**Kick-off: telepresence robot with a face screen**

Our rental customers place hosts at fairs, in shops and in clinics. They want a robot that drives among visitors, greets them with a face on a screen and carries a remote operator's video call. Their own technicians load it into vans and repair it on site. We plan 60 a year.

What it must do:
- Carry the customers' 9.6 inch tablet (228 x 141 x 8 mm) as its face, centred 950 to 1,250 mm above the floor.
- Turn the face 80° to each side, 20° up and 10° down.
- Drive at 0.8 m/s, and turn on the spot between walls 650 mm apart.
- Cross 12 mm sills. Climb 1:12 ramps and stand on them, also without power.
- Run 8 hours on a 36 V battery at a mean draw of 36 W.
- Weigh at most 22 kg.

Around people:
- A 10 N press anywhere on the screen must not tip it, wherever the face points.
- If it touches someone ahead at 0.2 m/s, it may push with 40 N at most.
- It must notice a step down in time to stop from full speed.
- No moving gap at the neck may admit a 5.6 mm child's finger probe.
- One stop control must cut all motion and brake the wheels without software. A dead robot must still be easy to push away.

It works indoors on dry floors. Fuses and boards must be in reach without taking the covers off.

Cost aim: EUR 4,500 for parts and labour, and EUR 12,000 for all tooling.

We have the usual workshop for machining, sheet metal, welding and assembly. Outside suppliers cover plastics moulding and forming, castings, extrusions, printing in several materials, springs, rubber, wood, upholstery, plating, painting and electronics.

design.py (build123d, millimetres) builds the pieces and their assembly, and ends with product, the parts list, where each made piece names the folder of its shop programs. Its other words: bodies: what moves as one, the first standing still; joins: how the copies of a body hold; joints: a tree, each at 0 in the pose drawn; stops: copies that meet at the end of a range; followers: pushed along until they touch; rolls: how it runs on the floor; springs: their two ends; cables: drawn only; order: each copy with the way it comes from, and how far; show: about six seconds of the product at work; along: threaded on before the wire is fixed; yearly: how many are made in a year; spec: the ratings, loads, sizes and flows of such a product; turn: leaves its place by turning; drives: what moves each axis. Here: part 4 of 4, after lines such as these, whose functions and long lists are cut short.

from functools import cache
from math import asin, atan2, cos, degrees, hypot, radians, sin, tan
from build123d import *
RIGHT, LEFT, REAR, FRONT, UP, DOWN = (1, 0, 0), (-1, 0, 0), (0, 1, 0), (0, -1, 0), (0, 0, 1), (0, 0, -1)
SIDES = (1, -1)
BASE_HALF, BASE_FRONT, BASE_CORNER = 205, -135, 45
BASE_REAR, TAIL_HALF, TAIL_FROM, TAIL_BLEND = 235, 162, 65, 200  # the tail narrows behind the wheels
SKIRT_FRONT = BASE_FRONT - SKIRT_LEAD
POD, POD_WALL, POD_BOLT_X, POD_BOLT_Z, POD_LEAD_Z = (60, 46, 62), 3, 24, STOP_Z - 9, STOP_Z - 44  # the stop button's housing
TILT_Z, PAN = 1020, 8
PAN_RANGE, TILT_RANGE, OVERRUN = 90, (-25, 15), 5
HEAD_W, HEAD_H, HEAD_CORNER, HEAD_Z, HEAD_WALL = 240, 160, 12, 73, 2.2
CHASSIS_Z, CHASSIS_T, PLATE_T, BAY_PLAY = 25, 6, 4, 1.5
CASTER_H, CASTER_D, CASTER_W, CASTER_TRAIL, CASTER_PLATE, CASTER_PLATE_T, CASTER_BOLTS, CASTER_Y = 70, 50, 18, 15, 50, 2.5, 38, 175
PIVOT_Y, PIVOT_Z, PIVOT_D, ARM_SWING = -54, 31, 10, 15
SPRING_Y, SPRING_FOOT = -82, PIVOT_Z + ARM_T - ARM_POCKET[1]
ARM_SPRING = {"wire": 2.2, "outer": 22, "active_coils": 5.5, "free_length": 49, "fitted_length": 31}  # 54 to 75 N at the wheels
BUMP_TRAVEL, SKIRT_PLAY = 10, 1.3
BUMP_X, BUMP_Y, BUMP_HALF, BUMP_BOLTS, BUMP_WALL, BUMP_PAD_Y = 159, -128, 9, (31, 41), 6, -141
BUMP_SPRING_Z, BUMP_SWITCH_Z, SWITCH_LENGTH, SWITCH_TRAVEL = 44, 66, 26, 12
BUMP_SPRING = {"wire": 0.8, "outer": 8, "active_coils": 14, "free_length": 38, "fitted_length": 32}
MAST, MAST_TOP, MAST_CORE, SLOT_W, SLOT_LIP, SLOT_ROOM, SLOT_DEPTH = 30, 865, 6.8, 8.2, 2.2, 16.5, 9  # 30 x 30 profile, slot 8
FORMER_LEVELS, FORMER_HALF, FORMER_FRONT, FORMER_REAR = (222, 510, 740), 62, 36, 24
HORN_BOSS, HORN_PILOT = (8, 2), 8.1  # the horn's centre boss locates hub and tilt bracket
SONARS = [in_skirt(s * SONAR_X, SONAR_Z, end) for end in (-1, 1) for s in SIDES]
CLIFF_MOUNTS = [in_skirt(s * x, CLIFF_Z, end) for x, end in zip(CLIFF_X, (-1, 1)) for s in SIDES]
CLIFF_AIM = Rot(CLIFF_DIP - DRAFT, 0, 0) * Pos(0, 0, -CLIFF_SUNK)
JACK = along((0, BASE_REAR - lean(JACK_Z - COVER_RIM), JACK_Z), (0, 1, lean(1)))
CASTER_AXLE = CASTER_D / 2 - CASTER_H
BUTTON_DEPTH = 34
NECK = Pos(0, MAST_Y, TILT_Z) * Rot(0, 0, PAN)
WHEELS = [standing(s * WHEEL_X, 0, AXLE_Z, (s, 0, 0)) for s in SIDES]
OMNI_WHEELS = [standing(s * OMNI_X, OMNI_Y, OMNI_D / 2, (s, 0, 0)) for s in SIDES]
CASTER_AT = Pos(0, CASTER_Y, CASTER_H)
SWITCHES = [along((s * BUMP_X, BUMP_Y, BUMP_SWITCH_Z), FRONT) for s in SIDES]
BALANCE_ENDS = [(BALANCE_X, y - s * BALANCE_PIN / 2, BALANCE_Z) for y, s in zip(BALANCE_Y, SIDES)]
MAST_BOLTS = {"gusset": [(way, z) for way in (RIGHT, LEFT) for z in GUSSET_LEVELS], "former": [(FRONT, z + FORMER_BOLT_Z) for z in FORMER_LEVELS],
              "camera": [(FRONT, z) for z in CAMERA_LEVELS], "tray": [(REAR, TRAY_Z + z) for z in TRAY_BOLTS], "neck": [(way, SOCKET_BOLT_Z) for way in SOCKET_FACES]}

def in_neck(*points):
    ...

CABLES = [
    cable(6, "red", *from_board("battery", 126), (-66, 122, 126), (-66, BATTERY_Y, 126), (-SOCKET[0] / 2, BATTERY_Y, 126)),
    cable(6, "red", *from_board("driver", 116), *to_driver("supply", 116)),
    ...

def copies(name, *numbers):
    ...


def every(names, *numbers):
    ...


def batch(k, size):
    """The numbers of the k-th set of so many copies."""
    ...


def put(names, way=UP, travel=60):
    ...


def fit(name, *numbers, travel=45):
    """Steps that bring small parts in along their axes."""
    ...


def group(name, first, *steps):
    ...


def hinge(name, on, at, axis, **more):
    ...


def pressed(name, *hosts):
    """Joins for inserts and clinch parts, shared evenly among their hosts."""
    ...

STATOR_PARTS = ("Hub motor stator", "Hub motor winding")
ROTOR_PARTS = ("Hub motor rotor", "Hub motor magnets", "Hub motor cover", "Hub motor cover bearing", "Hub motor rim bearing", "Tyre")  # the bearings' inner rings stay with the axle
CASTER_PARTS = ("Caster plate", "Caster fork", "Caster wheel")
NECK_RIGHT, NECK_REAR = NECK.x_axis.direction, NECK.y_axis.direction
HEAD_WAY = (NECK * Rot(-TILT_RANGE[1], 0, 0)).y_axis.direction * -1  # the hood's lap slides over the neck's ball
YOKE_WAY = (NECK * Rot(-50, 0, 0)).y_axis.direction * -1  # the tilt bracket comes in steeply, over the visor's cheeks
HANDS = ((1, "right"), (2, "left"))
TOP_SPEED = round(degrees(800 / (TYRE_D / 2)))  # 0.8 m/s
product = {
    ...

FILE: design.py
    "joins": [
        *pressed("Standoff", "Shelf-1"), *pressed("Gusset foot nut", "Right gusset-1", "Left gusset-1"), *pressed("Former nut", *copies("Former", 1, 2, 3)), *pressed("Tilt bracket nut", "Tilt bracket-1"),
        *pressed("Cover post insert", *every(("Cover post", "Hatch block"), 1, 2)), *pressed("Pedestal insert", "Pedestal-1"), *pressed("Scanner insert", "Pedestal-1"),
        *pressed("Rib insert", "Lower rib-1", "Middle rib-1", "Upper rib-1"), *pressed("Retainer insert", "Neck housing-1"), *pressed("Neck post insert", "Neck post-1"),
        *pressed("Head back insert", "Head back-1"), *pressed("Bezel insert", "Head bezel-1"), *pressed("Hatch insert", *copies("Hatch block", 1, 2)),
        *pressed("Battery socket insert", "Battery cage-1"), *pressed("Stop housing insert", "Stop housing-1"),
        *[[c, "Front arm-1", "press"] for c in copies("Pivot bush", 1, 2)],
        *[[c, "Mast-1", "press"] for c in copies("Mast pin", 1, 2, 3, 4, 5)],
        ["Idler outer ring-1", "Tilt bracket-1", "press"], ["Bracket pin-1", "Tilt bracket-1", "press"], ["Anchor pin-1", "Neck post-1", "press"],
        *[[c, "Skirt-1", "glue"] for c in ["Skirt ledge-1", *copies("Bumper pad", 1, 2), *every(("Sonar", "Cliff mount"), 1, 2, 3, 4)]],
        *[[f"Cliff sensor-{k}", f"Cliff mount-{k}", "glue"] for k in (1, 2, 3, 4)],
        *[["Skirt ledge-1", c, "glue"] for c in copies("Bumper pad", 1, 2)],
        *[[c, "Base cover-1", "glue"] for c in every(("Cover post", "Hatch block"), 1, 2)],
        *[[c, "Front shell-1", "glue"] for c in every(("Lower rib", "Middle rib", "Upper rib", "Window frame", "Front collar"), 1)],
        *[[c, "Front collar-1", "glue"] for c in copies("Speaker", 1, 2)],
        *[[f"Foam pad-{k}", "Battery cage-1" if k < 3 else "Head plate-1", "glue"] for k in (1, 2, 3, 4)],  # self-adhesive
        ["Camera gasket-1", "Depth camera-1", "glue"],  # self-adhesive
        ["Sensor window-1", "Window frame-1", "glue"], ["Rear collar-1", "Rear shell-1", "glue"], ["Idler boss-1", "Neck post-1", "glue"],
        ["Battery strap-1", "Battery-1", "glue"],  # taped on by the pack's maker
        ["Microphone gasket-1", "Head back-1", "glue"], ["Microphone board-1", "Microphone gasket-1", "glue"],  # the gasket is self-adhesive on both sides
    ],
    "joints": [
        *[hinge(f"{n} wheel", "base", w.position, RIGHT) for w, (_, n) in zip(WHEELS, HANDS)],
        hinge("swivel", "base", CASTER_AT.position, UP),
        hinge("caster", "swivel", CASTER_AT.position + (0, CASTER_TRAIL, CASTER_AXLE), RIGHT),
        hinge("front arm", "base", (0, PIVOT_Y, PIVOT_Z), LEFT, range=[0, ARM_SWING]),
        *[hinge(f"{n} omni wheel", "front arm", w.position, RIGHT) for w, (_, n) in zip(OMNI_WHEELS, HANDS)],
        {"name": "bumper", "type": "slide", "on": "base", "moves": "bumper", "at": [0, 0, CHASSIS_Z], "axis": REAR, "range": [0, BUMP_TRAVEL]},
        *[{"name": f"{n} plunger", "type": "slide", "on": "base", "moves": f"{n} plunger", "at": list(p.position), "axis": REAR, "range": [0, SWITCH_TRAVEL]} for n, p in zip(("right", "left"), SWITCHES)],
        # The neck's ranges are the controller's; its hard stops lie 5 degrees further. Without power the balanced head stays where it is, held by the drag of the servo's gears.
        hinge("pan", "base", NECK.position, UP, moves="neck", range=[-PAN_RANGE - PAN, PAN_RANGE - PAN]),
        hinge("tilt", "neck", NECK.position, NECK_RIGHT, moves="head", range=list(TILT_RANGE)),
    ],
    "stops": [
        *[{"joint": "front arm", "at": at, "between": ["Front arm-1", stop]} for at, stop in ((0, "Arm stop ring-1"), (ARM_SWING, "Arm buffer-1"))],
        *[{"joint": "bumper", "at": at, "between": ["Skirt-1", "Skirt guide-1"]} for at in (0, BUMP_TRAVEL)],
    ],
    "followers": [{"joint": f"{n} plunger", "between": [f"Switch plunger-{k}", f"Bumper pad-{k}"], "toward": -1} for k, n in HANDS],
    "springs": [
        {"copy": "Arm spring-1", "from": ["front arm", [0, SPRING_Y, SPRING_FOOT]], "to": ["base", [0, SPRING_Y, SPRING_FOOT + ARM_SPRING["fitted_length"]]]},
        {"copy": "Head spring-1", **{end: [body, list(at)] for end, body, at in zip(("from", "to"), ("head", "neck"), in_neck(*BALANCE_ENDS))}},
        *[{"copy": f"Bumper spring-{k}", "from": ["bumper", [s * BUMP_X, BUMP_PAD_Y, BUMP_SPRING_Z]], "to": ["base", [s * BUMP_X, BUMP_PAD_Y + BUMP_SPRING["fitted_length"], BUMP_SPRING_Z]]} for k, s in enumerate(SIDES, 1)],
    ],
    "drives": [
        *[{"joint": f"{n} wheel", "by": [f"Hub motor stator-{k}", f"Hub motor rotor-{k}"], "rated": 4, "peak": 12, "speed": TOP_SPEED, "brake": False} for k, n in HANDS],
        {"joint": "pan", "by": ["Servo case-1", "Servo horn-1"], "rated": 0.82, "peak": 4.1, "speed": 90, "brake": False},
        {"joint": "tilt", "by": ["Servo case-2", "Servo horn-2"], "rated": 0.82, "peak": 4.1, "speed": 60, "brake": False},
    ],
    "rolls": {"along": FRONT, "wheels": [["right wheel", "Tyre-1"], ["left wheel", "Tyre-2"], ["caster", "Caster wheel-1"], *[[f"{n} omni wheel", f"Omni wheel-{k}"] for k, n in HANDS]]},
    "cables": CABLES,
    "order": [
        {"put": ["Chassis-1"]},
        *[step for k, _ in HANDS for step in (
            group(f"wheel {k}", f"Axle seat-{k}", put(every(STATOR_PARTS + ROTOR_PARTS, k), UP, 100), put(f"Axle clamp-{k}"), *fit("Clamp screw, thread lock", *batch(k, 4))),
            put(f"@wheel {k}", UP, 100))],
        *fit("Seat screw, thread lock", travel=80),
        group("front arm", "Front arm-1", *[put(f"{name}-{k}", (s, 0, 0), 20) for name in ("Pivot bush", "Omni wheel") for k, s in enumerate(SIDES, 1)], put("Wheel pin-1", RIGHT, 110), put("Wheel clip-1", DOWN, 20)),
        group("front beam", "Front beam-1", put("Arm buffer-1", DOWN, 20), put("Pivot fork-1", DOWN, 20), *fit("Fork screw, thread lock"), put("Spring cap-1", DOWN), put("Arm spring-1", DOWN),
              put("@front arm", DOWN), put("Pivot pin-1", RIGHT, 70), put("Pivot clip-1", DOWN, 20), put("Arm stop ring-1", DOWN, 20), *fit("Arm stop washer"), *fit("Arm stop screw", travel=70), *fit("Arm stop lock nut")),
        put("@front beam", UP, 100), *fit("Beam screw, thread lock", travel=60),
        group("shelf", "Shelf-1", put(copies("Standoff"), DOWN, 20), put(every(CASTER_PARTS, 1), DOWN), *fit("Caster screw, thread lock")),
        put(copies("Shelf post", 1, 2, 3, 4)), put("@shelf", UP, 100), *fit("Shelf screw, thread lock", travel=60),
        *[step for k in (1, 2) for step in (group(f"bumper bracket {k}", f"Bumper bracket-{k}", put(every(("Bumper switch", "Switch plunger"), k), FRONT, 30), *fit("Switch nut", k, travel=20)), put(f"@bumper bracket {k}"))],
        *fit("Bumper bracket screw"),
        put("Motor driver-1"), *fit("Driver screw"),
        put("Safety board-1"), *fit("Board screw"),
        put("Mast-1"), *fit("Mast screw, thread lock"),
        *[put(f"Slot nut-{k}", UP, MAST_TOP + 20 - z) for z, k in sorted((z, k) for k, (_, z) in enumerate((b for bolts in MAST_BOLTS.values() for b in bolts), 1))],
        *[step for k, n in HANDS for step in (group(f"{n} gusset", f"{n.title()} gusset-1", *fit("Gusset foot nut", *batch(k, 2))), put(f"@{n} gusset"))],
        *fit("Gusset foot screw, thread lock"), *fit("Gusset screw", travel=15),
        group("cage", "Battery cage-1", put(copies("Foam pad", 1, 2), DOWN, 100), *fit("Battery socket insert"), put(["Battery socket-1", *copies("Battery blade", 1, 2)], UP, 30), *fit("Battery socket screw")),
        put("@cage", UP, 100), *fit("Cage screw, thread lock"),
        group("pedestal", "Pedestal-1", *fit("Pedestal insert"), *fit("Scanner insert"), put("Laser scanner-1"), *fit("Scanner screw")),
        *[group(f"cover post {k}", f"Cover post-{k}", *fit("Cover post insert", k)) for k in (1, 2)],
        *[group(f"hatch block {k}", f"Hatch block-{k}", *fit("Hatch insert", *batch(k, 2)), *fit("Cover post insert", k + 2)) for k in (1, 2)],
        group("cover", "Base cover-1", put("@pedestal"), *fit("Pedestal screw"), *[put(f"@{name} {k}", DOWN) for name in ("cover post", "hatch block") for k in (1, 2)],
              put("Charge socket-1", JACK.z_axis.direction, 20), *fit("Socket nut")),
        put("@cover", UP, MAST_TOP), *fit("Cover screw"),
        put(copies("Bumper spring", 1, 2), FRONT, 30),
        *[group(f"cliff {k}", f"Cliff mount-{k}", put(f"Cliff sensor-{k}", -(p * CLIFF_AIM).z_axis.direction, 20)) for k, p in enumerate(CLIFF_MOUNTS, 1)],
        group("skirt", "Skirt-1", put(copies("Bumper pad", 1, 2), REAR, 20), *[put(f"Sonar-{k}", p.z_axis.direction, 25) for k, p in enumerate(SONARS, 1)],
              *[put(f"@cliff {k}", -p.z_axis.direction, 20) for k, p in enumerate(CLIFF_MOUNTS, 1)], put("Skirt ledge-1", UP, 20)),
        {"put": ["@skirt"], "path": [[0, -BUMP_TRAVEL, 0], [0, 0, -100]]},
        put(copies("Skirt guide", 1, 2, 3, 4), DOWN, 20), *fit("Guide screw, thread lock"),
        put("Column floor-1", FRONT, 140), *fit("Column floor screw"),
        *[step for k, z in enumerate(FORMER_LEVELS, 1) for step in (group(f"former {k}", f"Former-{k}", *fit("Former nut", *batch(k, 2)), put(copies("Grommet", *batch(k, 2)), UP, 10)),
                                                                      put(f"Mast pin-{k}", FRONT, 30), put(f"@former {k}", UP, MAST_TOP + 10 - z), *fit("Former screw", k))],
        group("camera", "Camera bracket-1", put("Depth camera-1", FRONT, 20), *fit("Camera screw"), put("Camera gasket-1", FRONT, 20)), put("Mast pin-4", FRONT, 30), put("@camera", FRONT), *fit("Camera bracket screw"),
        group("tray", "Computer tray-1", put(["Converter-1", "Converter-2", "Amplifier-1", "Bus adapter-1"], FRONT, 20), *fit("Module screw"), put("Computer-1", REAR, 20), *fit("Computer screw")),
        put("Mast pin-5", REAR, 30), put("@tray", REAR), *fit("Tray screw"),
        group("neck post", "Neck post-1", *fit("Neck post insert"), put("Idler boss-1", NECK_RIGHT, 20), put("Anchor pin-1", NECK_RIGHT, 25)),
        group("tilt bracket", "Tilt bracket-1", *fit("Tilt bracket nut"), put(["Idler inner ring-1", "Idler outer ring-1"], -NECK_RIGHT, 15), put("Bracket pin-1", NECK_RIGHT)),
        group("neck", "Neck housing-1", *fit("Retainer insert"), put(["Servo case-1", "Servo horn-1"], REAR, 70), put("Pan hub-1"), *fit("Hub screw, thread lock"),
              put(["Pan bearing inner ring-1", "Pan bearing outer ring-1"], UP, 20), put("Bearing retainer-1", UP, 20), *fit("Retainer screw"), put("@neck post"), *fit("Neck post screw, thread lock"),
              put("Servo shim-1", REAR, 70), *fit("Pan servo screw"), put(["Servo case-2", "Servo horn-2"], NECK_RIGHT, 40), *fit("Tilt servo screw"),
              {"put": ["@tilt bracket"], "turn": {"at": list(NECK.position), "axis": list(NECK_RIGHT), "angle": TILT_RANGE[0] - 4}, "path": [list(NECK_RIGHT * (HORN_BOSS[1] + 0.2)), list(YOKE_WAY * 60)]},
              *fit("Tilt horn screw, thread lock"), put("Idler screw, thread lock-1", -NECK_RIGHT, 20), put("Head spring-1", UP, 20),
              put("Right neck cover-1", NECK_RIGHT), put("Left neck cover-1", -NECK_RIGHT), *fit("Neck cover screw")),
        put("@neck"), *fit("Neck housing washer"), *fit("Neck housing screw"),
        *[group(name.lower(), f"{name}-1", *fit("Rib insert", 2 * k + 1, 2 * k + 2)) for k, name in enumerate(("Lower rib", "Middle rib", "Upper rib"))],
        group("window", "Window frame-1", put("Sensor window-1", REAR, 10)),
        group("collar", "Front collar-1", put(copies("Speaker", 1, 2), REAR, 70)),
        group("front shell", "Front shell-1", *[put(name, REAR, 120) for name in ("@lower rib", "@middle rib", "@upper rib", "@window", "@collar")]),
        put("@front shell", FRONT, 130), *fit("Rib screw"),
        group("stop", "Stop housing-1", *fit("Stop housing insert"), put("Stop button-1", UP, 40), {"put": ["Stop button nut-1"], "path": [[0, 0, 2 - BUTTON_DEPTH], [0, -POD[1], 0]]}),
        group("rear shell", "Rear shell-1", put("Rear collar-1", FRONT, 70), put("@stop", REAR, 20), *fit("Stop housing screw"), put("Power button-1", REAR, 40), put("Power button nut-1", FRONT, 40),
              put("Freewheel switch-1", FRONT, 40), put("Freewheel switch nut-1", REAR, 40)),
        put("@rear shell", REAR, 80), *fit("Rear shell screw"),
        group("head back", "Head back-1", *fit("Head back insert"), put("Microphone gasket-1", -NECK_REAR, 20), put("Microphone board-1", -NECK_REAR, 20), put("Head plate-1", -NECK_REAR, 20),
              *fit("Head plate screw"), put(copies("Foam pad", 3, 4), -NECK_REAR, 20)),
        put("@head back", HEAD_WAY, 70), *fit("Tilt bracket screw"),
        group("face", "Head bezel-1", *fit("Bezel insert"), put(["Tablet-1", "Screen-1"], NECK_REAR, 20)),
        put("@face", -NECK_REAR, 30), *fit("Bezel screw"),
        put(["Battery-1", "Battery strap-1"], DOWN, 120), put("Battery plate-1", DOWN), *fit("Battery plate screw, thread lock"),
        put("Hatch-1", UP, 20), *fit("Hatch screw"),
    ],
    "show": [
        {"move": {"roll": 500}, "seconds": 1.5},
        {"move": {"pan": -60, "tilt": -10}, "seconds": 0.9},
        {"move": {"pan": 45, "tilt": -22}, "seconds": 1.3},
        {"move": {"pan": 0, "tilt": 12}, "seconds": 0.8},
        {"move": {"tilt": -10}, "seconds": 0.5},
        {"move": {"roll": 0, "tilt": 0}, "seconds": 1.5},
    ],
    "spec": {"size": [2 * BASE_HALF, BASE_REAR - SKIRT_FRONT, TILT_Z + HEAD_Z + HEAD_H / 2], "grams": 20900, "volts": 36, "watts": 36, "run_hours": 8},
}
